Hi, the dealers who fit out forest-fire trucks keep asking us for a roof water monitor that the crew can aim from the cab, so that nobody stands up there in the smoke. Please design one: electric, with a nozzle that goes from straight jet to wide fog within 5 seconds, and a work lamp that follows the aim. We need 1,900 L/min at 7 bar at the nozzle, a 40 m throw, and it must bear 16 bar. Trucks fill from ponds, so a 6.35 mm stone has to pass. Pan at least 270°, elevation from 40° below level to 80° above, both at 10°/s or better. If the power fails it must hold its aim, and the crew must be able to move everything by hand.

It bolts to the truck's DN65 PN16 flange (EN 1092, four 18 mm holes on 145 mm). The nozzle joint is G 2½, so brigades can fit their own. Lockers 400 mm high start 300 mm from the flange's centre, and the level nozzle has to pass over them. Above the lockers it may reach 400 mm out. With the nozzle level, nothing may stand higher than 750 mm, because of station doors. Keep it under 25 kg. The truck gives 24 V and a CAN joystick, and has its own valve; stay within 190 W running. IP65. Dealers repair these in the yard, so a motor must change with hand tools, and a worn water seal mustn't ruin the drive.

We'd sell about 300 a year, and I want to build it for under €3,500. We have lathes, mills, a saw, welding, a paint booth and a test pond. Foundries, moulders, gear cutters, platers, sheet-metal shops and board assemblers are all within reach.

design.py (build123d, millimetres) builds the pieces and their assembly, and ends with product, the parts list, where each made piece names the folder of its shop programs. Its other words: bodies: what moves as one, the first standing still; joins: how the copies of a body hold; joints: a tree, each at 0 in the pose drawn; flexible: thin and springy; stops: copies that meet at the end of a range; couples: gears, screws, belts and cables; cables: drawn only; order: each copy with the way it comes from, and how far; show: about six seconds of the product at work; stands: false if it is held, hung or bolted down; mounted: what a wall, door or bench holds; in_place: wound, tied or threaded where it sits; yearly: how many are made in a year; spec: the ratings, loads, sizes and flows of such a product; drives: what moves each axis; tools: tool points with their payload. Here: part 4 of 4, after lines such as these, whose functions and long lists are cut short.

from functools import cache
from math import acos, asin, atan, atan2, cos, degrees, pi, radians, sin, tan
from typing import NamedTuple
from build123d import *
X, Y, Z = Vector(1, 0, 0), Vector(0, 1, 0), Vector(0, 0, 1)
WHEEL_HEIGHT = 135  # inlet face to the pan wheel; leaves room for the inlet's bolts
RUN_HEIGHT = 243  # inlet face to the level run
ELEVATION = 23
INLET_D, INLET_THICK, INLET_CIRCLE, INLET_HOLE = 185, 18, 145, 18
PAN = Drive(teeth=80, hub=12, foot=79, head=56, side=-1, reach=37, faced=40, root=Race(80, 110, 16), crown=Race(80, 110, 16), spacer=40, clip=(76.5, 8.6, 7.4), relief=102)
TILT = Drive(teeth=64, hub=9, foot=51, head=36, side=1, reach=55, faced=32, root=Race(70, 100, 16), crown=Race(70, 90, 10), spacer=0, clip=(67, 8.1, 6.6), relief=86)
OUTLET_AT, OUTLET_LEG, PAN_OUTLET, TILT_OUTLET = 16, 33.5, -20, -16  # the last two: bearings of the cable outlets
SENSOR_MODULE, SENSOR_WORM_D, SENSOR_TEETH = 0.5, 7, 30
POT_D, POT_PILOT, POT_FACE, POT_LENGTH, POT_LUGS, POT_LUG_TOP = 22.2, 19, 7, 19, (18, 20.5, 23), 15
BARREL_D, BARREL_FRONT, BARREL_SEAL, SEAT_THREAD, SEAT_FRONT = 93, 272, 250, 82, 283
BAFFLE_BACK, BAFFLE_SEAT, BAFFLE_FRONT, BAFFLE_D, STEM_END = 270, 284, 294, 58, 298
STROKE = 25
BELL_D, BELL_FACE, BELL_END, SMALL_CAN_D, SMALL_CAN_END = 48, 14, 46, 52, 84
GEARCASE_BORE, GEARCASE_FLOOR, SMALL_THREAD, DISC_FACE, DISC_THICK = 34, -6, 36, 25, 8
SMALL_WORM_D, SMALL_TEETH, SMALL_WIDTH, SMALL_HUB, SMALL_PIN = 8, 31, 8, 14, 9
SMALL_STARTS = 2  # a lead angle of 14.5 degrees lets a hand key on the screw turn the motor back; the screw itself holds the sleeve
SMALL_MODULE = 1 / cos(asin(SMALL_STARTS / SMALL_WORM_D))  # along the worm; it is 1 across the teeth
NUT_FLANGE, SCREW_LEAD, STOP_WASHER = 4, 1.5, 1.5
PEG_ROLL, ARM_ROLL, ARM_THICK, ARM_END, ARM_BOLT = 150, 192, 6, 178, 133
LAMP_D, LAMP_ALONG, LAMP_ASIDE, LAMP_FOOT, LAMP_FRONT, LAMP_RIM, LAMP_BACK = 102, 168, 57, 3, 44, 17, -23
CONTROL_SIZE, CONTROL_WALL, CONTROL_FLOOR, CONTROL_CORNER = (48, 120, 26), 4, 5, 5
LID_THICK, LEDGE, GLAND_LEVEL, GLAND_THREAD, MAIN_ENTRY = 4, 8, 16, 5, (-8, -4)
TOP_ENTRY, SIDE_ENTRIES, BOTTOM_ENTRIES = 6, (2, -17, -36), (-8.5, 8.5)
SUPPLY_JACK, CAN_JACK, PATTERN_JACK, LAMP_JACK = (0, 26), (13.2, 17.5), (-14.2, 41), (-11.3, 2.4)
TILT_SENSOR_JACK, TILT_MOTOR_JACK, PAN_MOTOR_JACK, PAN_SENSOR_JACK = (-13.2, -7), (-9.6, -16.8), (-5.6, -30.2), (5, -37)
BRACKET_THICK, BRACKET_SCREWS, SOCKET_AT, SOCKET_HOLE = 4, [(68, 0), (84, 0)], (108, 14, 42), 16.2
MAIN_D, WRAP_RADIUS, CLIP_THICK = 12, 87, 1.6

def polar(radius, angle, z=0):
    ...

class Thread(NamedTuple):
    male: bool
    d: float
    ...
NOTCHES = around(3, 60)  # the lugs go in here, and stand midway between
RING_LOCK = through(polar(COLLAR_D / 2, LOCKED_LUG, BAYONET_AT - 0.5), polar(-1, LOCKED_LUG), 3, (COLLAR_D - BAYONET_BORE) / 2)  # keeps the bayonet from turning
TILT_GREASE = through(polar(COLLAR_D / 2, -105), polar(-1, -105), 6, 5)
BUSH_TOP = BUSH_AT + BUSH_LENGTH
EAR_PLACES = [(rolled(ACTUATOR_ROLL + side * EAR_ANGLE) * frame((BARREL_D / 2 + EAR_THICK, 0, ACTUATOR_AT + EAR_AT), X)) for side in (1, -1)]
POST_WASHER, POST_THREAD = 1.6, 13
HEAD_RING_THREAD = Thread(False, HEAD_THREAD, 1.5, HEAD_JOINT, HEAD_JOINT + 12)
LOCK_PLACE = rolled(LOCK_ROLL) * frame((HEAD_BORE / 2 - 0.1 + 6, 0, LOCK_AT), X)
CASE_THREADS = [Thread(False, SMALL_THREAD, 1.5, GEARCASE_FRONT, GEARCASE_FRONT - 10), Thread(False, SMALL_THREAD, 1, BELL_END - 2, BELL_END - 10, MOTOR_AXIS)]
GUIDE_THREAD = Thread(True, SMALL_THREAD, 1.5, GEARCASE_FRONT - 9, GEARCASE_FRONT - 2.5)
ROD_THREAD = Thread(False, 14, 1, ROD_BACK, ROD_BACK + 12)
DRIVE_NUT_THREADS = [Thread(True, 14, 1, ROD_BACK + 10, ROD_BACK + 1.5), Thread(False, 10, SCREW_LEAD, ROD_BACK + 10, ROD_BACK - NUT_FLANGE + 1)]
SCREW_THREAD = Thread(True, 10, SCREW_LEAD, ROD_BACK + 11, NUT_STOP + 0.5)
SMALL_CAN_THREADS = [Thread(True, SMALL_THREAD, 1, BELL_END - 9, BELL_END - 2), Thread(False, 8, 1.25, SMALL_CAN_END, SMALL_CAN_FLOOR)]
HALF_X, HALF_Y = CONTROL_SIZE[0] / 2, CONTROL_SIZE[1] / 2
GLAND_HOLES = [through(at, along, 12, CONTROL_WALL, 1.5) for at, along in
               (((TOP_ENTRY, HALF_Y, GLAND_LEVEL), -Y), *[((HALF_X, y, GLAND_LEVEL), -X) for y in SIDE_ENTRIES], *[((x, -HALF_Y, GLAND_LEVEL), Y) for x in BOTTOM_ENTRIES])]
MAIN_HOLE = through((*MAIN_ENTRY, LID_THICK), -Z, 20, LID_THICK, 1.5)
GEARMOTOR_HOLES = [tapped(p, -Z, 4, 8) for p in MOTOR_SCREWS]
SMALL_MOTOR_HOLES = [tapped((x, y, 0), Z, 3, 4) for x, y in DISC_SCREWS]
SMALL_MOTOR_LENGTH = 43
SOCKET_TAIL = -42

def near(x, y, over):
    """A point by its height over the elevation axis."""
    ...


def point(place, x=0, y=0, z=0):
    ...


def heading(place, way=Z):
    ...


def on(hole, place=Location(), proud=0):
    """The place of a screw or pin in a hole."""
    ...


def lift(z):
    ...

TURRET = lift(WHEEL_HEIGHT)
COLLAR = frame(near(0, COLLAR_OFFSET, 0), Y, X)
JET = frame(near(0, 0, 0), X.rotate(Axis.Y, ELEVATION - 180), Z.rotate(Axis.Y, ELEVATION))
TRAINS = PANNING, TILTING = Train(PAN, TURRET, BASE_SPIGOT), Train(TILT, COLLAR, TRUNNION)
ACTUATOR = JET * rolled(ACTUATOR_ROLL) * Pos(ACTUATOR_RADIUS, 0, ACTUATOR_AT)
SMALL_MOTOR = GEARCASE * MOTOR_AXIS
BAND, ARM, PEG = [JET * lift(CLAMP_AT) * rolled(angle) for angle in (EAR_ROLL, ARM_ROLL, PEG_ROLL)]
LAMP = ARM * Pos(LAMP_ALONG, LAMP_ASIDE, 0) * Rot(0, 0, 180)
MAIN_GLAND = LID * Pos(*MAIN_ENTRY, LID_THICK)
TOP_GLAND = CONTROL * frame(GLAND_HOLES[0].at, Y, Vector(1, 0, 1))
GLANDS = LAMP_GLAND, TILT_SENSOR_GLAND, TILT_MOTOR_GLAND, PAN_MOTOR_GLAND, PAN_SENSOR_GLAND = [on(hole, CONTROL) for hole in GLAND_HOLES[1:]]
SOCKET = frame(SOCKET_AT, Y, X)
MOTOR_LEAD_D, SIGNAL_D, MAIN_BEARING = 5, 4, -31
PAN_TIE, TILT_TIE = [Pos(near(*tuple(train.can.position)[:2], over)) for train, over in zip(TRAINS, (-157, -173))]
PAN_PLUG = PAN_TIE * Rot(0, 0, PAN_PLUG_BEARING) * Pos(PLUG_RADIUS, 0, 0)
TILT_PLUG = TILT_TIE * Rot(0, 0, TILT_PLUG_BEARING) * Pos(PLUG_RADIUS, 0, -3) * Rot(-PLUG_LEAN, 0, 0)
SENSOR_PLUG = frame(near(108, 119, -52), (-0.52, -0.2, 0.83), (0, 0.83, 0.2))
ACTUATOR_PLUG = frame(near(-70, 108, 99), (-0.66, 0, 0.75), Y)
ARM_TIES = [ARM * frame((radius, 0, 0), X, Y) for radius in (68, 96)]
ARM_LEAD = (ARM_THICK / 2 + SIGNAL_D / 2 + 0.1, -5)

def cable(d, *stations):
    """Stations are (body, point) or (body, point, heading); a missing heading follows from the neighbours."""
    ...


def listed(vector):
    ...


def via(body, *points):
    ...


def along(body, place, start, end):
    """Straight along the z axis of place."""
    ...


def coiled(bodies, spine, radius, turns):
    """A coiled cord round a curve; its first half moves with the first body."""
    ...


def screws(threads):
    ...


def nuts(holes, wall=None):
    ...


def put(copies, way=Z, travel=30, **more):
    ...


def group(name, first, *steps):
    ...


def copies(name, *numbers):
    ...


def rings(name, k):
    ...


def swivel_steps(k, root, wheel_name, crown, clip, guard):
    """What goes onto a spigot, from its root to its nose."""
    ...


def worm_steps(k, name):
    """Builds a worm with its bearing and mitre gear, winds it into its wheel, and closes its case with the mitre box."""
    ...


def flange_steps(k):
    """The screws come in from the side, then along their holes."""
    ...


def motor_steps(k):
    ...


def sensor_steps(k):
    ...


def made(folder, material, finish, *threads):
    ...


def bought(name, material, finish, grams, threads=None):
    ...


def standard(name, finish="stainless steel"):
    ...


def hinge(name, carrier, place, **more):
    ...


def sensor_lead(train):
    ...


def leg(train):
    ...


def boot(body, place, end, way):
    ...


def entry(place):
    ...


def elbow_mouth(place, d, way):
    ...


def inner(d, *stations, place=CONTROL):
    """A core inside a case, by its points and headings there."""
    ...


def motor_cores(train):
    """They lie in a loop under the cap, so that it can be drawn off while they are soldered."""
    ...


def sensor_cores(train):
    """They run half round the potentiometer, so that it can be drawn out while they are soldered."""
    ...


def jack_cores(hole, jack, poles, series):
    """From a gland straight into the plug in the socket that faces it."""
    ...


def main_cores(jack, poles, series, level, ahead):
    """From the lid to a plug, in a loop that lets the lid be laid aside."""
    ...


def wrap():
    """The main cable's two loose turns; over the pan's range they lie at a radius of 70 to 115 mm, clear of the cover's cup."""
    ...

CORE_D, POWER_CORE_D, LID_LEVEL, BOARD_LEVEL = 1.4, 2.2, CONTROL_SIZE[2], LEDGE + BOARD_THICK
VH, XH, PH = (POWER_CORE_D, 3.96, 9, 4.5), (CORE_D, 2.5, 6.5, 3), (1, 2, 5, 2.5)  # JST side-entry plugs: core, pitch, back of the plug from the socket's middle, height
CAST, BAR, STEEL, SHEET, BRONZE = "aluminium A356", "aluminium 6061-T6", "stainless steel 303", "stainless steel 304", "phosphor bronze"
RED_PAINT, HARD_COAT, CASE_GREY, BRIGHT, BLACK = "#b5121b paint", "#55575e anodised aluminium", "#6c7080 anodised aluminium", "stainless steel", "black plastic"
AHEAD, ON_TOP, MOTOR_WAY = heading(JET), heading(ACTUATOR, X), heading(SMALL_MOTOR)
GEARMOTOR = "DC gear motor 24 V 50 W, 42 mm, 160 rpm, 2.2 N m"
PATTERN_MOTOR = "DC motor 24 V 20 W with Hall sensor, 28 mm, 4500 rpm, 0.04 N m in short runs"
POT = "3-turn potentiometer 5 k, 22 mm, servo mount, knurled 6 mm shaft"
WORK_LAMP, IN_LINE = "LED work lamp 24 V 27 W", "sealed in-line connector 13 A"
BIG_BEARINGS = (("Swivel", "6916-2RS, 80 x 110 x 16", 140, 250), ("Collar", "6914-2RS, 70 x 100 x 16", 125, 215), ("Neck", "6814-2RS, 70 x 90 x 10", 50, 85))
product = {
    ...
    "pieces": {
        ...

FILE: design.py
        "Head ring": made("head_ring", BAR, HARD_COAT, HEAD_RING_THREAD),
        "Actuator foot": made("actuator_foot", BAR, CASE_GREY),
        "Actuator case": made("actuator_case", CAST, "#6c7080 paint", *CASE_THREADS),
        "Lead screw": made("lead_screw", STEEL, BRIGHT, SCREW_THREAD),
        "Pattern wheel": made("pattern_wheel", BRONZE, "bronze"),
        "Drive nut": made("drive_nut", BRONZE, "bronze", *DRIVE_NUT_THREADS),
        "Rod": made("rod", BAR, HARD_COAT, ROD_THREAD),
        "Rod guide": made("rod_guide", BAR, CASE_GREY, GUIDE_THREAD),
        "Pattern worm": made("pattern_worm", STEEL, BRIGHT),
        "Motor disc": made("motor_disc", BAR, "aluminium"),
        "Actuator can": made("actuator_can", BAR, HARD_COAT, *SMALL_CAN_THREADS),
        "Clamp band": made("clamp_band", SHEET, BRIGHT),
        "Lamp arm": made("lamp_arm", SHEET, BRIGHT),
        "Lashing peg": made("lashing_peg", SHEET, BRIGHT),

        "Control box": made("control_box", BAR, "aluminium") | {"threads": nuts(GLAND_HOLES, CONTROL_WALL)},
        "Control lid": made("control_lid", BAR, "black paint") | {"threads": nuts([MAIN_HOLE], LID_THICK)},
        "Lid gasket": made("lid_gasket", "foam", "black rubber"),
        "Rating plate": made("rating_plate", SHEET, BRIGHT),
        "Drive board": made("drive_board", "FR4", "green"),
        "Socket bracket": made("socket_bracket", SHEET, BRIGHT),
        **{f"{name} bearing {ring} ring": bought("ball bearing " + size, "bearing steel 100Cr6", "steel", grams) for name, size, *masses in BIG_BEARINGS for ring, grams in zip(("inner", "outer"), masses)},
        **{f"{name} bearing {ring} ring": standard(f"BEARING {size}") for name, size in (("Thrust", 6201), ("Steady", 6000), ("Tail", 608), ("Tip", 624), ("Worm", 6800)) for ring in ("inner", "outer")},
        "Circlip": bought("circlip DIN 471 80 x 2.5", "spring steel", "blackened steel", 27) | {"flexible": True},
        "Collar circlip": bought("circlip DIN 471 70 x 2.5", "spring steel", "blackened steel", 22) | {"flexible": True},
        "Guide band": bought("PTFE guide strip 6 x 1.5", "PTFE", "brown plastic", 6) | {"flexible": True},
        "Stop washer": bought("support washer DIN 988 19 x 26 x 1.5", "spring steel", "steel", 3),
        "Wheel key": bought("parallel key DIN 6885 A 5 x 5 x 16", SHEET, BRIGHT, 3),
        **{name + " seal": standard("ORING " + size, "black rubber") | {"material": "rubber NBR"} for name, size in
           (("Weather", "82x2.5"), ("Pressure", "61x2.5"), ("Pan guard", "76x2"), ("Elevation guard", "66x2"), ("Ring", "97x1.5"), ("Flange", "70x2.5"), ("Can", "47.5x1.5"), ("Cap", "46x1.5"), ("Web", "61x2"), ("Sleeve", "88.5x3"),
            ("Rod", "17.6x2"), ("Sensor", "31x1.5"), ("Actuator", "34x1.5"), ("Boss", "5.5x1.5"))},
        "Outlet gasket": bought("coupling gasket G 2 1/2, 76 x 64 x 3.5", "rubber EPDM", "black rubber", 6),
        "Lip seal": bought("shaft seal 10 x 19 x 7", "rubber NBR", "black rubber", 3),
        "Tail seal": bought("shaft seal 8 x 14 x 4", "rubber NBR", "black rubber", 1),
        "Mitre gear": bought("mitre gear, module 1.5, 16 teeth, bore 10", "steel C45", "blackened steel", 22),
        "Shaft bush": bought("sintered bush 10 x 14 x 20", "sintered bronze", "bronze", 10),
        "Gearmotor": bought(GEARMOTOR, "mild steel S235", "zinc steel", 620, nuts(GEARMOTOR_HOLES)),
        "Gearmotor shaft": bought(GEARMOTOR, "steel C45", "steel", 20),
        "Pattern motor": bought(PATTERN_MOTOR, "mild steel S235", "zinc steel", 100, nuts(SMALL_MOTOR_HOLES)),
        "Pattern motor shaft": bought(PATTERN_MOTOR, "steel C45", "steel", 1.5),
        "Potentiometer": bought(POT, "PBT-GF30", "blue plastic", 15),
        "Potentiometer shaft": bought(POT, SHEET, BRIGHT, 4),
        "Sensor worm": bought("worm, module 0.5, bore 4", "brass C360", "brass", 2),
        "Sensor wheel": bought("worm wheel, module 0.5, 30 teeth, bore 6", "acetal (POM)", "white plastic", 1),
        "Sensor grommet": bought("cable seal for a 4 mm lead in an 8 mm hole", "rubber EPDM", "black rubber", 1),
        "Cable outlet": bought("push-in cable elbow for a 5 mm lead in an 8 mm hole", "rubber EPDM", RED_PAINT, 4),
        "Cable clip": bought("P-clip DIN 3016 for 12 mm, rubber lined", SHEET, BRIGHT, 8),
        "Actuator gland": bought("cable gland M8", "brass C360", "nickel", 6, screws([Thread(True, 8, 1.25, 0, -6)])),
        "Main gland": bought("angled cable gland M20", "PA6", BLACK, 18, screws([Thread(True, 20, 1.5, 0, -4)])),
        "Top gland": bought("angled cable gland M12", "PA6", BLACK, 5, screws([Thread(True, 12, 1.5, 0, -4)])),
        "Gland": bought("cable gland M12 with a short thread", "PA6", BLACK, 4, screws([Thread(True, 12, 1.5, 0, -GLAND_THREAD)])),
        "Grease nipple": bought("grease nipple DIN 71412 M6", SHEET, BRIGHT, 3, screws([Thread(True, 6, 1, 0, -4.5)])),
        "Post": bought("shoulder screw ISO 7379 10 x 25, M8", SHEET, BRIGHT, 28, screws([Thread(True, 8, 1.25, 0, -POST_THREAD)])),
        "Work lamp": bought(WORK_LAMP, "aluminium A380", "black paint", 480),
        "Lamp lens": bought(WORK_LAMP, "PC", "clear", 25),
        "Supply socket": bought("sealed panel connector with cable clamp, 6 poles, 24 V 12 A", "brass C360", "nickel", 55, screws([Thread(True, 16, 1.5, 0, 17)])),
        "Socket nut": bought("panel nut M16 x 1.5", "brass C360", "nickel", 4, screws([Thread(False, 16, 1.5, BRACKET_THICK, BRACKET_THICK + 4)])),
        "Plug": bought(IN_LINE, "PA6", "#b9bab4 plastic", 7),
        "Plug boot": bought(IN_LINE, "PA6", "#3a3b42 plastic", 3),
        "Heat pad": bought("thermal gap pad 3 W/mK, 20 x 22 x 3.5", "silicone", "grey rubber", 4),
        **{name + " tie": bought("cable tie 4.6 mm", "PA6", BLACK, 1) | {"flexible": True} for name in ("Pan", "Elevation", "Arm")},
        "Stop pin": bought("hardened dowel ISO 8734 8 x 24", "stainless steel 420", BRIGHT, 9),
        "Flange dowel": standard("ISO2338 6x16"),
        "Post washer": standard("ISO7089 M8"),
        "Ear washer": standard("ISO7089 M4"),
        "Cross pin": standard("ISO2338 3x16"),
        "Sensor spindle": standard("ISO2338 4x40"),
        **{name + " screw": standard("ISO4762 " + size) for name, size in (("End cover", "M5x20"), ("Motor", "M4x16"), ("Ear", "M4x12"), ("Disc", "M3x8"), ("Clamp", "M6x20"), ("Lamp", "M8x20"),
                                                                          ("Board", "M3x6"), ("Lid", "M3x12"), ("Bracket", "M5x12"))},
        **{name + " screw": standard("ISO4762 " + size, RED_PAINT) for name, size in (("Flange", "M8x25"), ("Box", "M4x16"), ("Sensor", "M3x10"), ("Pan stop", "M12x30"), ("Elevation stop", "M12x20"))},
        "Lock screw": standard("ISO4026 M6x6"),
        **{name + " screw": standard("ISO4026 " + size, RED_PAINT) for name, size in (("Ring", "M3x5"), ("Cap", "M3x5"), ("Zero", "M3x8"))},
        "Adapter screw": standard("ISO7380 M5x35", RED_PAINT),
        "Cover screw": standard("ISO7380 M8x20"),
        "Case screw": standard("ISO7380 M3x10"),
        "Control screw": standard("ISO10642 M4x12"),
        **{name + " nut": standard("ISO7040 " + size) for name, size in (("Baffle", "M10"), ("Lamp", "M8"), ("Clamp", "M6"))},
    },
    "bodies": {
        "base": ["Inlet base-1"],
        "turret": ["Pan housing-1", "Pan cover-1", "Riser bend-1", "Elevation housing-1", "Front ring-1", "Ring seal-1", "Ring screw-1", "Drain plug-1", "Pan stop screw-1", "Elevation stop screw-1", "End cover-1", "Pan column-1", "Column plate-1",
                   "Override cap-1", "Control box-1", "Heat pad-1", "Drive board-1", "Lid gasket-1", "Control lid-1", "Rating plate-1", "Main gland-1", "Top gland-1", "Pan tie-1", "Elevation tie-1", "Cable clip-1",
                   "Collar bearing outer ring-1", "Neck bearing outer ring-1",
                   *[f"{name}-{k}" for name in ("Flange seal", "Grease nipple", "Thrust bearing outer ring", "Steady bearing outer ring", "Mitre box", "Shaft bush", "Lip seal", "Motor adapter", "Gearmotor", "Motor can", "Can cap",
                                                "Cable outlet", "Sensor housing", "Potentiometer", "Sensor seal", "Sensor lid", "Sensor grommet", "Control screw", "Boss seal",
                                                "Swivel bearing outer ring", "Seal liner", "Can seal", "Cap seal", "Zero screw") for k in (1, 2)],
                   *copies("Plug", 1, 2), *copies("Plug boot", 1, 2, 3, 4), *copies("Gland", 1, 2, 3, 4, 5),
                   *[f"{name}-{k}" for name in ("Cover screw", "Flange dowel", "End cover screw", "Cap screw", "Sensor screw", "Board screw", "Lid screw") for k in range(1, 5)],
                   *[f"{name} screw-{k}" for name in ("Flange", "Box", "Adapter", "Motor") for k in range(1, 9)]],
        "nozzle": ["Outlet elbow-1", "Collar bearing inner ring-1", "Neck bearing inner ring-1", "Wheel key-2", "Collar circlip-1", "Weather seal-2", "Elevation guard seal-1", "Pressure seal-2", "Elevation wheel-1", "Coupling nut-1", "Outlet gasket-1", "Web sleeve-1",
                   *copies("Guide band", 1, 2), *copies("Ear washer", 1, 2), "Tail seal-1", "Stop washer-1", "Tip bearing outer ring-1", "Worm bearing outer ring-1",
                   "Web seal-1", "Barrel-1", "Sleeve seal-1", "Seat ring-1", "Stem-1", "Baffle-1", "Baffle nut-1", "Actuator foot-1", *copies("Ear screw", 1, 2), "Actuator case-1", *copies("Case screw", 1, 2, 3),
                   "Tail bearing outer ring-1", "Steady bearing outer ring-3", "Rod guide-1", "Rod seal-1", "Motor disc-1", *copies("Disc screw", 1, 2), "Pattern motor-1", "Actuator seal-1", "Actuator can-1", "Actuator gland-1",
                   "Clamp band-1", "Clamp screw-1", "Clamp nut-1", "Lashing peg-1", "Lamp arm-1", "Work lamp-1", "Lamp lens-1", "Lamp screw-1", "Lamp nut-1", *copies("Arm tie", 1, 2)],
        "sleeve": ["Pattern sleeve-1", "Tooth ring-1", "Head ring-1", "Lock screw-1", "Post washer-1", "Post-1", "Rod-1", "Drive nut-1"],
        "pan worm": ["Pan worm-1", "Thrust bearing inner ring-1", "Steady bearing inner ring-1", "Mitre gear-1", "Cross pin-1", "Sensor spindle-1", "Sensor worm-1"],
        "pan shaft": ["Pan shaft-1", "Mitre gear-3", *copies("Cross pin", 3, 5), "Coupling-1", "Gearmotor shaft-1"],
        "pan sensor": ["Sensor wheel-1", "Potentiometer shaft-1"],
        "elevation worm": ["Elevation worm-1", "Thrust bearing inner ring-2", "Steady bearing inner ring-2", "Mitre gear-2", *copies("Cross pin", 2, 6), "Sensor spindle-2", "Sensor worm-2", "Coupling-2", "Gearmotor shaft-2"],
        "override": ["Override shaft-1", "Mitre gear-4", "Cross pin-4"],
        "elevation sensor": ["Sensor wheel-2", "Potentiometer shaft-2"],
        "lead screw": ["Lead screw-1", "Pattern wheel-1", "Cross pin-7", "Tail bearing inner ring-1", "Steady bearing inner ring-3"],
        "pattern worm": ["Pattern worm-1", "Tip bearing inner ring-1", "Worm bearing inner ring-1", "Pattern motor shaft-1"],
        "sensor plug": ["Plug-3", *copies("Plug boot", 5, 6)],
        "actuator plug": ["Plug-4", *copies("Plug boot", 7, 8)],
    },
    # Every thread that has no lock nut takes medium threadlocker, which also seals it; the gear cases are packed with grease,
    # and their metal joints take flange sealant. Neither is listed as a join
    "joins": [
        *[[a, b, "press"] for a, b in (
            ("Cross pin-1", "Pan worm-1"), ("Cross pin-2", "Elevation worm-1"), ("Cross pin-3", "Pan shaft-1"), ("Cross pin-4", "Override shaft-1"), ("Cross pin-5", "Pan shaft-1"),
            ("Cross pin-6", "Elevation worm-1"), ("Cross pin-7", "Lead screw-1"), ("Shaft bush-1", "Pan column-1"), ("Shaft bush-2", "Override cap-1"), ("Tail seal-1", "Actuator foot-1"), ("Lip seal-1", "End cover-1"),
            ("Lip seal-2", "Override cap-1"), ("Sensor spindle-1", "Pan worm-1"), ("Sensor spindle-2", "Elevation worm-1"), ("Steady bearing inner ring-1", "Pan worm-1"), ("Steady bearing inner ring-2", "Elevation worm-1"),
            ("Thrust bearing inner ring-1", "Pan worm-1"), ("Thrust bearing inner ring-2", "Elevation worm-1"), ("Worm bearing inner ring-1", "Pattern worm-1"),
            ("Seal liner-1", "Pan housing-1"), ("Seal liner-2", "Elevation housing-1"))],
        *[[f"{a}-{k}", f"{b}-{k}", "press"] for a, b in (("Sensor wheel", "Potentiometer shaft"), ("Sensor grommet", "Sensor housing"), ("Cable outlet", "Can cap")) for k in (1, 2)],
        *[[f"Flange dowel-{k}", housing, "press"] for housing, ks in (("Pan housing-1", (1, 2)), ("Elevation housing-1", (3, 4))) for k in ks],
        *[[f"Sensor worm-{k}", f"Sensor spindle-{k}", "glue"] for k in (1, 2)], ["Stop pin-1", "Pan wheel-1", "glue"],  # retaining compound
        ["Circlip-1", "Inlet base-1", "clamp"], ["Collar circlip-1", "Outlet elbow-1", "clamp"],  # each springs shut on its groove's floor
        ["Heat pad-1", "Control box-1", "glue"],  # self-adhesive
        ["Lamp arm-1", "Clamp band-1", "weld"], ["Lashing peg-1", "Clamp band-1", "weld"], ["Clamp band-1", "Outlet elbow-1", "clamp"],
        ["Pan tie-1", "Plug-1", "tie"], ["Elevation tie-1", "Plug-2", "tie"], ["Pan tie-1", "Motor can-1", "tie"], ["Elevation tie-1", "Motor can-2", "tie"], ["Arm tie-1", "Lamp arm-1", "tie"], ["Arm tie-2", "Lamp arm-1", "tie"],
    ],
    "joints": [
        hinge("pan", "base", TURRET, moves="turret", range=[-160, 160]),  # the stop screw meets its pin 9 degrees further on
        hinge("elevation", "turret", COLLAR, moves="nozzle", range=[-45 - ELEVATION, 90 - ELEVATION]),  # the stop screw meets the wheel's rim 1.5 degrees further on
        {"name": "pattern", "type": "slide", "on": "nozzle", "moves": "sleeve", "at": listed(point(JET, z=BARREL_SEAL)), "axis": listed(AHEAD), "range": [-STROKE, 0]},
        hinge("pan worm", "turret", PANNING.case),
        hinge("pan shaft", "turret", PANNING.port * lift(BUSH_TOP)),
        hinge("pan sensor", "turret", PANNING.pot * lift(POT_FACE)),
        hinge("elevation worm", "turret", TILTING.case),
        hinge("override", "turret", TILTING.port * lift(BUSH_TOP)),
        hinge("elevation sensor", "turret", TILTING.pot * lift(POT_FACE)),
        hinge("lead screw", "nozzle", ACTUATOR),
        hinge("pattern worm", "nozzle", SMALL_MOTOR),
        hinge("sensor plug", "turret", SENSOR_PLUG, slack=True),
        hinge("actuator plug", "nozzle", ACTUATOR_PLUG, slack=True),
    ],
    "stops": [{"joint": "pattern", "at": 0, "between": ["Drive nut-1", "Rod guide-1"]}, {"joint": "pattern", "at": -STROKE, "between": ["Drive nut-1", "Stop washer-1"]}],
    "couples": [
        {"follows": "pan worm", "drive": "pan", "ratio": PAN.teeth, "between": ["Pan worm-1", "Pan wheel-1"]},
        {"follows": "pan shaft", "drive": "pan worm", "ratio": -1, "between": ["Mitre gear-3", "Mitre gear-1"]},
        {"follows": "pan sensor", "drive": "pan worm", "ratio": -1 / SENSOR_TEETH, "between": ["Sensor wheel-1", "Sensor worm-1"]},
        {"follows": "elevation worm", "drive": "elevation", "ratio": TILT.teeth, "between": ["Elevation worm-1", "Elevation wheel-1"]},
        {"follows": "override", "drive": "elevation worm", "ratio": -1, "between": ["Mitre gear-4", "Mitre gear-2"]},
        {"follows": "elevation sensor", "drive": "elevation worm", "ratio": -1 / SENSOR_TEETH, "between": ["Sensor wheel-2", "Sensor worm-2"]},
        {"follows": "lead screw", "drive": "pattern", "ratio": -360 / SCREW_LEAD, "between": ["Lead screw-1", "Drive nut-1"]},
        {"follows": "pattern worm", "drive": "lead screw", "ratio": -SMALL_TEETH / SMALL_STARTS, "between": ["Pattern worm-1", "Pattern wheel-1"]},
    ],
    "drives": [
        {"joint": "pan", "by": ["Gearmotor-1", "Gearmotor shaft-1"], "rated": 65, "peak": 80, "speed": 12},  # 2.2 N m x 80, mitres 0.95, worm 0.4; peak at the current limit
        {"joint": "elevation", "by": ["Gearmotor-2", "Gearmotor shaft-2"], "rated": 55, "peak": 68, "speed": 15},  # 2.2 N m x 64, worm 0.4
        {"joint": "pattern", "by": ["Pattern motor-1", "Pattern motor shaft-1"], "rated": 600, "peak": 750, "speed": 7.2},  # 0.04 N m x 15.5, worm 0.78, screw 0.3
    ],
    "tools": [{"on": "Baffle-1", "at": listed(point(JET, z=BAFFLE_FRONT)), "payload_kg": 2}],
    # Rails, all from the vehicle through the supply socket and the main cable (four cores of 1.5 mm2 to J1, a CAN pair to J2):
    #   24 V motor rail, 10 A fuse F1; it runs through the stop loop, so the stop button in the cab cuts it
    #   24 V logic and lamp rail, 3 A fuse F2; 3.3 V 1 A from it by the regulator U1, of which 0.1 A is drawn; R9 and C2 keep the vehicle's surges off U1
    # Pan gearmotor, 2.6 A, limited to 3.2 A: bridge U4 (6 A, 0.2 ohm, on the heat pad), J4 (10 A), pan motor lead
    # Elevation gearmotor, 2.6 A, limited to 3.2 A: bridge U5 and J5, alike, elevation motor lead
    # Pattern motor, 1.5 A, limited to 1.9 A: bridge U6, J6, coiled lead; its Hall sensor, 3.3 V, input PB8, slows it before the stops
    # Pan and elevation potentiometers, 3.3 V: inputs PA0 and PA1, J7 and J8, sensor leads
    # Work lamp, 1.1 A: switch Q1, J9, coiled lead. The two large worms and the lead screw lock themselves, so there are no brakes
    "cables": [
        cable(MAIN_D, elbow_mouth(MAIN_GLAND, 20, -1), *via("turret", near(99, 113, -126), point(TILT_TIE, *polar(OUTLET_LEG + 1.5, MAIN_BEARING)), near(73, 45, -237), (76, 18, RUN_HEIGHT - 8)),
              ("turret", (102, -18, WHEEL_HEIGHT + 25), (0.25, 0, -1)), ("turret", (103, 14, WHEEL_HEIGHT - 34), (-0.35, 0.85, -0.45)), *wrap(), ("base", (55, -85, SOCKET_AT[2] + 6), (1, 0.4, -0.08)),
              ("base", point(SOCKET, z=SOCKET_TAIL), Y)),
        cable(MOTOR_LEAD_D, leg(PANNING), ("turret", point(PAN_TIE, *polar(OUTLET_LEG, PAN_OUTLET, -32)), -Z), *via("turret", point(PAN_TIE, *polar(OUTLET_LEG + 2, 10, -50))), boot("turret", PAN_PLUG, -1, 1)),
        cable(MOTOR_LEAD_D, boot("turret", PAN_PLUG, 1, 1), *via("turret", near(-44, 123, -86), near(-18, 129, -62), near(18, 135, -78), near(27, 137, -138), near(44, 138, -161)), *entry(PAN_MOTOR_GLAND)),
        cable(MOTOR_LEAD_D, leg(TILTING), boot("turret", TILT_PLUG, -1, 1)),
        cable(MOTOR_LEAD_D, boot("turret", TILT_PLUG, 1, 1), *via("turret", near(91, 135, -119), near(92, 172, -112), near(82, 208, -113), near(66, 215, -95)), *entry(TILT_MOTOR_GLAND)),
        cable(SIGNAL_D, *sensor_lead(PANNING), *via("turret", (-97, -25, WHEEL_HEIGHT + 15), (-94, 20, WHEEL_HEIGHT + 32), near(-66, 66, -307), near(-42, 88, -262), near(0, 122, -239), near(42, 148, -222), near(61, 156, -167)), *entry(PAN_SENSOR_GLAND)),
        cable(SIGNAL_D, *sensor_lead(TILTING), *via("turret", near(85, 78, 22), near(84, 99, -2)), boot("sensor plug", SENSOR_PLUG, 1, -1)),
        cable(SIGNAL_D, boot("sensor plug", SENSOR_PLUG, -1, -1), *via("turret", near(136, 135, -105), near(120, 151, -124), near(84, 180, -124), near(55, 220, -104), near(59, 216, -75)), *entry(TILT_SENSOR_GLAND)),
        cable(MOTOR_LEAD_D, *along("nozzle", SMALL_MOTOR, DISC_FACE + DISC_THICK + SMALL_MOTOR_LENGTH, SMALL_CAN_END + 28), boot("actuator plug", ACTUATOR_PLUG, 1, -1)),
        cable(MOTOR_LEAD_D, boot("actuator plug", ACTUATOR_PLUG, -1, -1), ("nozzle", near(-27, 99, 61)),
              *coiled(("nozzle", "turret"), [near(-4, 84, 69), near(22, 66, 66), near(48, 49, 53), near(73, 44, 37), near(98, 55, 24), near(109, 82, 11), near(98, 112, 9)], 8, 7), elbow_mouth(TOP_GLAND, 12, 1)),
        cable(SIGNAL_D, ("nozzle", point(LAMP, 9, LAMP_ASIDE - 20, -3), heading(LAMP, X)), *via("nozzle", point(ARM, ARM_BOLT, 19, -9)), *[("nozzle", point(tie, *ARM_LEAD), -heading(tie)) for tie in ARM_TIES[::-1]],
              *via("nozzle", near(-72, 6, -33), near(-55, 10, -54), near(-46, 15, -80)), *coiled(("nozzle", "turret"), [near(-40, 20, -90), near(6, 15, -167), near(67, 10, -244)], 6.5, 23),
              *via("turret", near(82, 45, -262), near(62, 130, -257), near(54, 182, -192), near(53, 200, -132), near(46, 212, -95), near(52, 215, -61)), *entry(LAMP_GLAND)),
        *main_cores(SUPPLY_JACK, 4, VH, LID_LEVEL - 4, 3), *main_cores(CAN_JACK, 2, PH, LID_LEVEL - 1.5, -4),
        *[inner(CORE_D, ((TOP_ENTRY - 1.4 * pole, HALF_Y - CONTROL_WALL, GLAND_LEVEL), -Y), ((-1, PATTERN_JACK[1] + 2.5 * pole + 1, GLAND_LEVEL + 4), (-1, -0.3, 0.5)),
                ((PATTERN_JACK[0] + 5, PATTERN_JACK[1] + 2.5 * pole, LID_LEVEL - 2), -X), ((PATTERN_JACK[0], PATTERN_JACK[1] + 2.5 * pole, LID_LEVEL - 7), -Z)) for pole in range(-2, 3)],
        *[core for hole, jack in zip(GLAND_HOLES[1:], ((LAMP_JACK, 2, XH), (TILT_SENSOR_JACK, 3, PH), (TILT_MOTOR_JACK, 2, VH), (PAN_MOTOR_JACK, 2, VH), (PAN_SENSOR_JACK, 3, PH))) for core in jack_cores(hole, *jack)],
        *[core for train in TRAINS for core in motor_cores(train) + sensor_cores(train)],
    ],
    "order": [
        {"put": ["Inlet base-1"]},
        put("Weather seal-1", Z, 135), put("Pan cover-1", Z, 140),
        group("pan wheel", "Pan wheel-1", put("Stop pin-1", -Z, 15)), *swivel_steps(1, rings("Swivel bearing", 1), "@pan wheel", rings("Swivel bearing", 2), "Circlip-1", "Pan guard seal-1"),
        group("pan housing", "Pan housing-1", put("Seal liner-1", -Z, 90)), put("@pan housing", Z, 90), put("Cable clip-1", -Z, 10), put(copies("Cover screw", 1, 2, 3, 4), -Z, 21),
        put("Pan stop screw-1", X, 35), put("Grease nipple-1", -Y, 10), put(copies("Flange dowel", 1, 2), Y, 15),
        group("riser", "Riser bend-1", put("Flange seal-1", -Y, 5), put("Flange seal-2", Z, 5)), put("@riser", Y, 10), *flange_steps(0),
        *worm_steps(1, "pan worm"),
        group("end cover", "End cover-1", put("Lip seal-1", Y, 10)), put("@end cover", Y, 35), put(copies("End cover screw", 1, 2, 3, 4), Y, 25),
        group("pan shaft", "Pan shaft-1", put("Coupling-1", Z, 15), put("Cross pin-5", heading(PANNING.shaft, X), 20)),
        group("column", "Pan column-1", put("Shaft bush-1", -Z), put("Column plate-1", Z, 15), put("@pan shaft", Z, 140), put("Mitre gear-3", -Z, 20), put("Cross pin-3", heading(PANNING.shaft, X), 20)),
        put("@column", Z), *motor_steps(1), *sensor_steps(1),
        group("outlet", "Outlet elbow-1", put("Weather seal-2", Y, 75), put("Front ring-1", Y, 85), put("Ring seal-1", Y, 75),
              *swivel_steps(2, rings("Collar bearing", 1), "Elevation wheel-1", rings("Neck bearing", 1), "Collar circlip-1", "Elevation guard seal-1")),
        group("head", "Elevation housing-1", put("Seal liner-2", -Y, 80), put("@outlet", -Y, 80, turn={"at": listed(COLLAR.position), "axis": listed(Y), "angle": NOTCHES[0]}), put("Ring screw-1", heading(on(RING_LOCK, COLLAR)), 10), put("Elevation stop screw-1", -X, 22),
              put("Grease nipple-2", heading(on(TILT_GREASE, COLLAR)), 10), put("Drain plug-1", -Z, 12), put(copies("Flange dowel", 3, 4), -Z, 15), *worm_steps(2, "elevation worm"),
              group("override", "Override cap-1", put("Shaft bush-2", -X, 25), put("Lip seal-2", X, 10), put("Override shaft-1", X, 50), put("Mitre gear-4", -X, 20), put("Cross pin-4", heading(TILTING.shaft, X), 20)),
              put("@override", X), *motor_steps(2), *sensor_steps(2)),
        put("@head", Z, 20), *flange_steps(1),
        group("clamp", "Clamp band-1", put("Lamp arm-1", heading(ARM, X), 5), put("Lashing peg-1", heading(PEG, X), 5), put("Work lamp-1, Lamp lens-1", heading(ARM, Y), 5), put("Lamp nut-1", heading(ARM, -X), 25),
              put("Lamp screw-1", heading(ARM, -Y), 22)),
        put("@clamp", AHEAD, 70), put("Clamp screw-1", heading(BAND, Y), 22), put("Clamp nut-1", heading(BAND, -Y), 10),
        group("web", "Web sleeve-1", put("Coupling nut-1", AHEAD, 60), put("Web seal-1", AHEAD, 10), put("Stem-1", AHEAD, 25), put("Outlet gasket-1", -AHEAD)),
        group("foot", "Actuator foot-1", put("Tail seal-1", AHEAD, 15), put(rings("Tail bearing", 1), AHEAD, 15)),
        group("lead screw", "Lead screw-1", put("Pattern wheel-1", AHEAD, 70), put("Cross pin-7", ON_TOP, 20), put(rings("Steady bearing", 3), AHEAD, 52)),
        group("rod", "Rod-1", put("Drive nut-1", -AHEAD, 12)),
        group("guide", "Rod guide-1", put("Rod seal-1", AHEAD, 10)),
        group("pattern motor", "Pattern motor-1, Pattern motor shaft-1", put("Motor disc-1", -MOTOR_WAY, 15), put(copies("Disc screw", 1, 2), -MOTOR_WAY, 10)),
        group("pattern worm", "Pattern worm-1", put(rings("Worm bearing", 1), MOTOR_WAY, 12)),
        group("actuator can", "Actuator can-1", put("Actuator seal-1", -MOTOR_WAY, 15)),
        group("head ring", "Pattern sleeve-1", put("Tooth ring-1", AHEAD, 5), put("Head ring-1", AHEAD, 45), put("Lock screw-1", heading(JET * LOCK_PLACE), 10)),
        group("nozzle", "Barrel-1", put("@web", -AHEAD, 170), put("Sleeve seal-1", AHEAD), put("Seat ring-1", AHEAD, 45), {"put": copies("Guide band", 1, 2), "in_place": "wound"}, put("Baffle-1", AHEAD), put("Baffle nut-1", AHEAD, 15),
              put("@foot", ON_TOP, 10), *[put(f"Ear {name}-{k + 1}", heading(JET * place), 13) for k, place in enumerate(EAR_PLACES) for name in ("washer", "screw")],
              put("Actuator case-1", AHEAD, 15), put(copies("Case screw", 1, 2, 3), AHEAD, 50), put(rings("Tip bearing", 1), MOTOR_WAY, 65), put("@lead screw", AHEAD, 75), put("Stop washer-1", AHEAD, 45),
              put("@rod", AHEAD, 20), put("@guide", AHEAD, 115),
              put("@pattern worm", MOTOR_WAY, 65, lead=round(pi * SMALL_MODULE * SMALL_STARTS, 4), at=listed(SMALL_MOTOR.position)), put("@pattern motor", MOTOR_WAY, 25), put("@actuator can", MOTOR_WAY, 50), put("Actuator gland-1", MOTOR_WAY, 10),
              put("@head ring", AHEAD, 85), {"put": ["Post washer-1"], "path": [listed(ON_TOP), listed(heading(ACTUATOR, Y) * 25)]}, put("Post-1", ON_TOP, 45)),
        put("@nozzle", AHEAD),
        group("control box", "Control box-1", put(copies("Boss seal", 1, 2), -X, 5)), put("@control box", X, 5), put(copies("Control screw", 1, 2), X, 35), put("Heat pad-1", X, 25), put("Drive board-1", X, 22), put(copies("Board screw", 1, 2, 3, 4), X),
        *[put(f"Gland-{k + 1}", heading(place), 10) for k, place in enumerate(GLANDS)], put("Top gland-1", Z, 6),
        put("Lid gasket-1", X, 5), group("lid", "Control lid-1", put("Main gland-1", X, 6)), put("@lid", X, 5), put("Rating plate-1", X, 5), put(copies("Lid screw", 1, 2, 3, 4), X, 14),
        group("socket", "Socket bracket-1", put("Supply socket-1", -Y, 20), put("Socket nut-1", Y, 20)), put("@socket", X, 40), put(copies("Bracket screw", 1, 2), Z, 13),
        *[put([f"Plug-{k + 1}", *copies("Plug boot", 2 * k + 1, 2 * k + 2)], way, 15) for k, way in enumerate((heading(PAN_PLUG, X), heading(TILT_PLUG, X), X, Z))],
        {"put": ["Pan tie-1", "Elevation tie-1", *copies("Arm tie", 1, 2)], "in_place": "tied"},
    ],
    "show": [
        {"light": True, "seconds": 0.3},
        {"move": {"pan": 50, "elevation": 30}, "seconds": 1.5},
        {"move": {"pattern": -STROKE}, "seconds": 0.8},
        {"move": {"pan": -40, "elevation": -25}, "seconds": 2},
        {"move": {"pan": 0, "elevation": 0, "pattern": 0}, "seconds": 1.4},
    ],
    "stands": False,
    "mounted": ["Inlet base-1"],
    "spec": {
        "grams": 19000,
        "volts": 24,
        "watts": 190,
        "ip": 65,
        "mates": [["Inlet base-1", f"PCD {INLET_CIRCLE}"], ["Outlet elbow-1", "G2 1/2"]],
        "flows": [{"of": "water", "bar": 16, "in": [0, 0, 5], "out": listed(point(JET, 38, 0, BAFFLE_FRONT - 2)), "bore": 6.35}],  # it works at 7 bar and bears 16; the bore is what the ring gap passes; the valve is the vehicle's
        "loads": [{"on": "Barrel-1", "newtons": 2740, "way": listed(-AHEAD), "at": listed(point(JET, z=BARREL_FRONT))}],  # the jet's reaction at 16 bar; it is 1,200 N at 7
    },
}
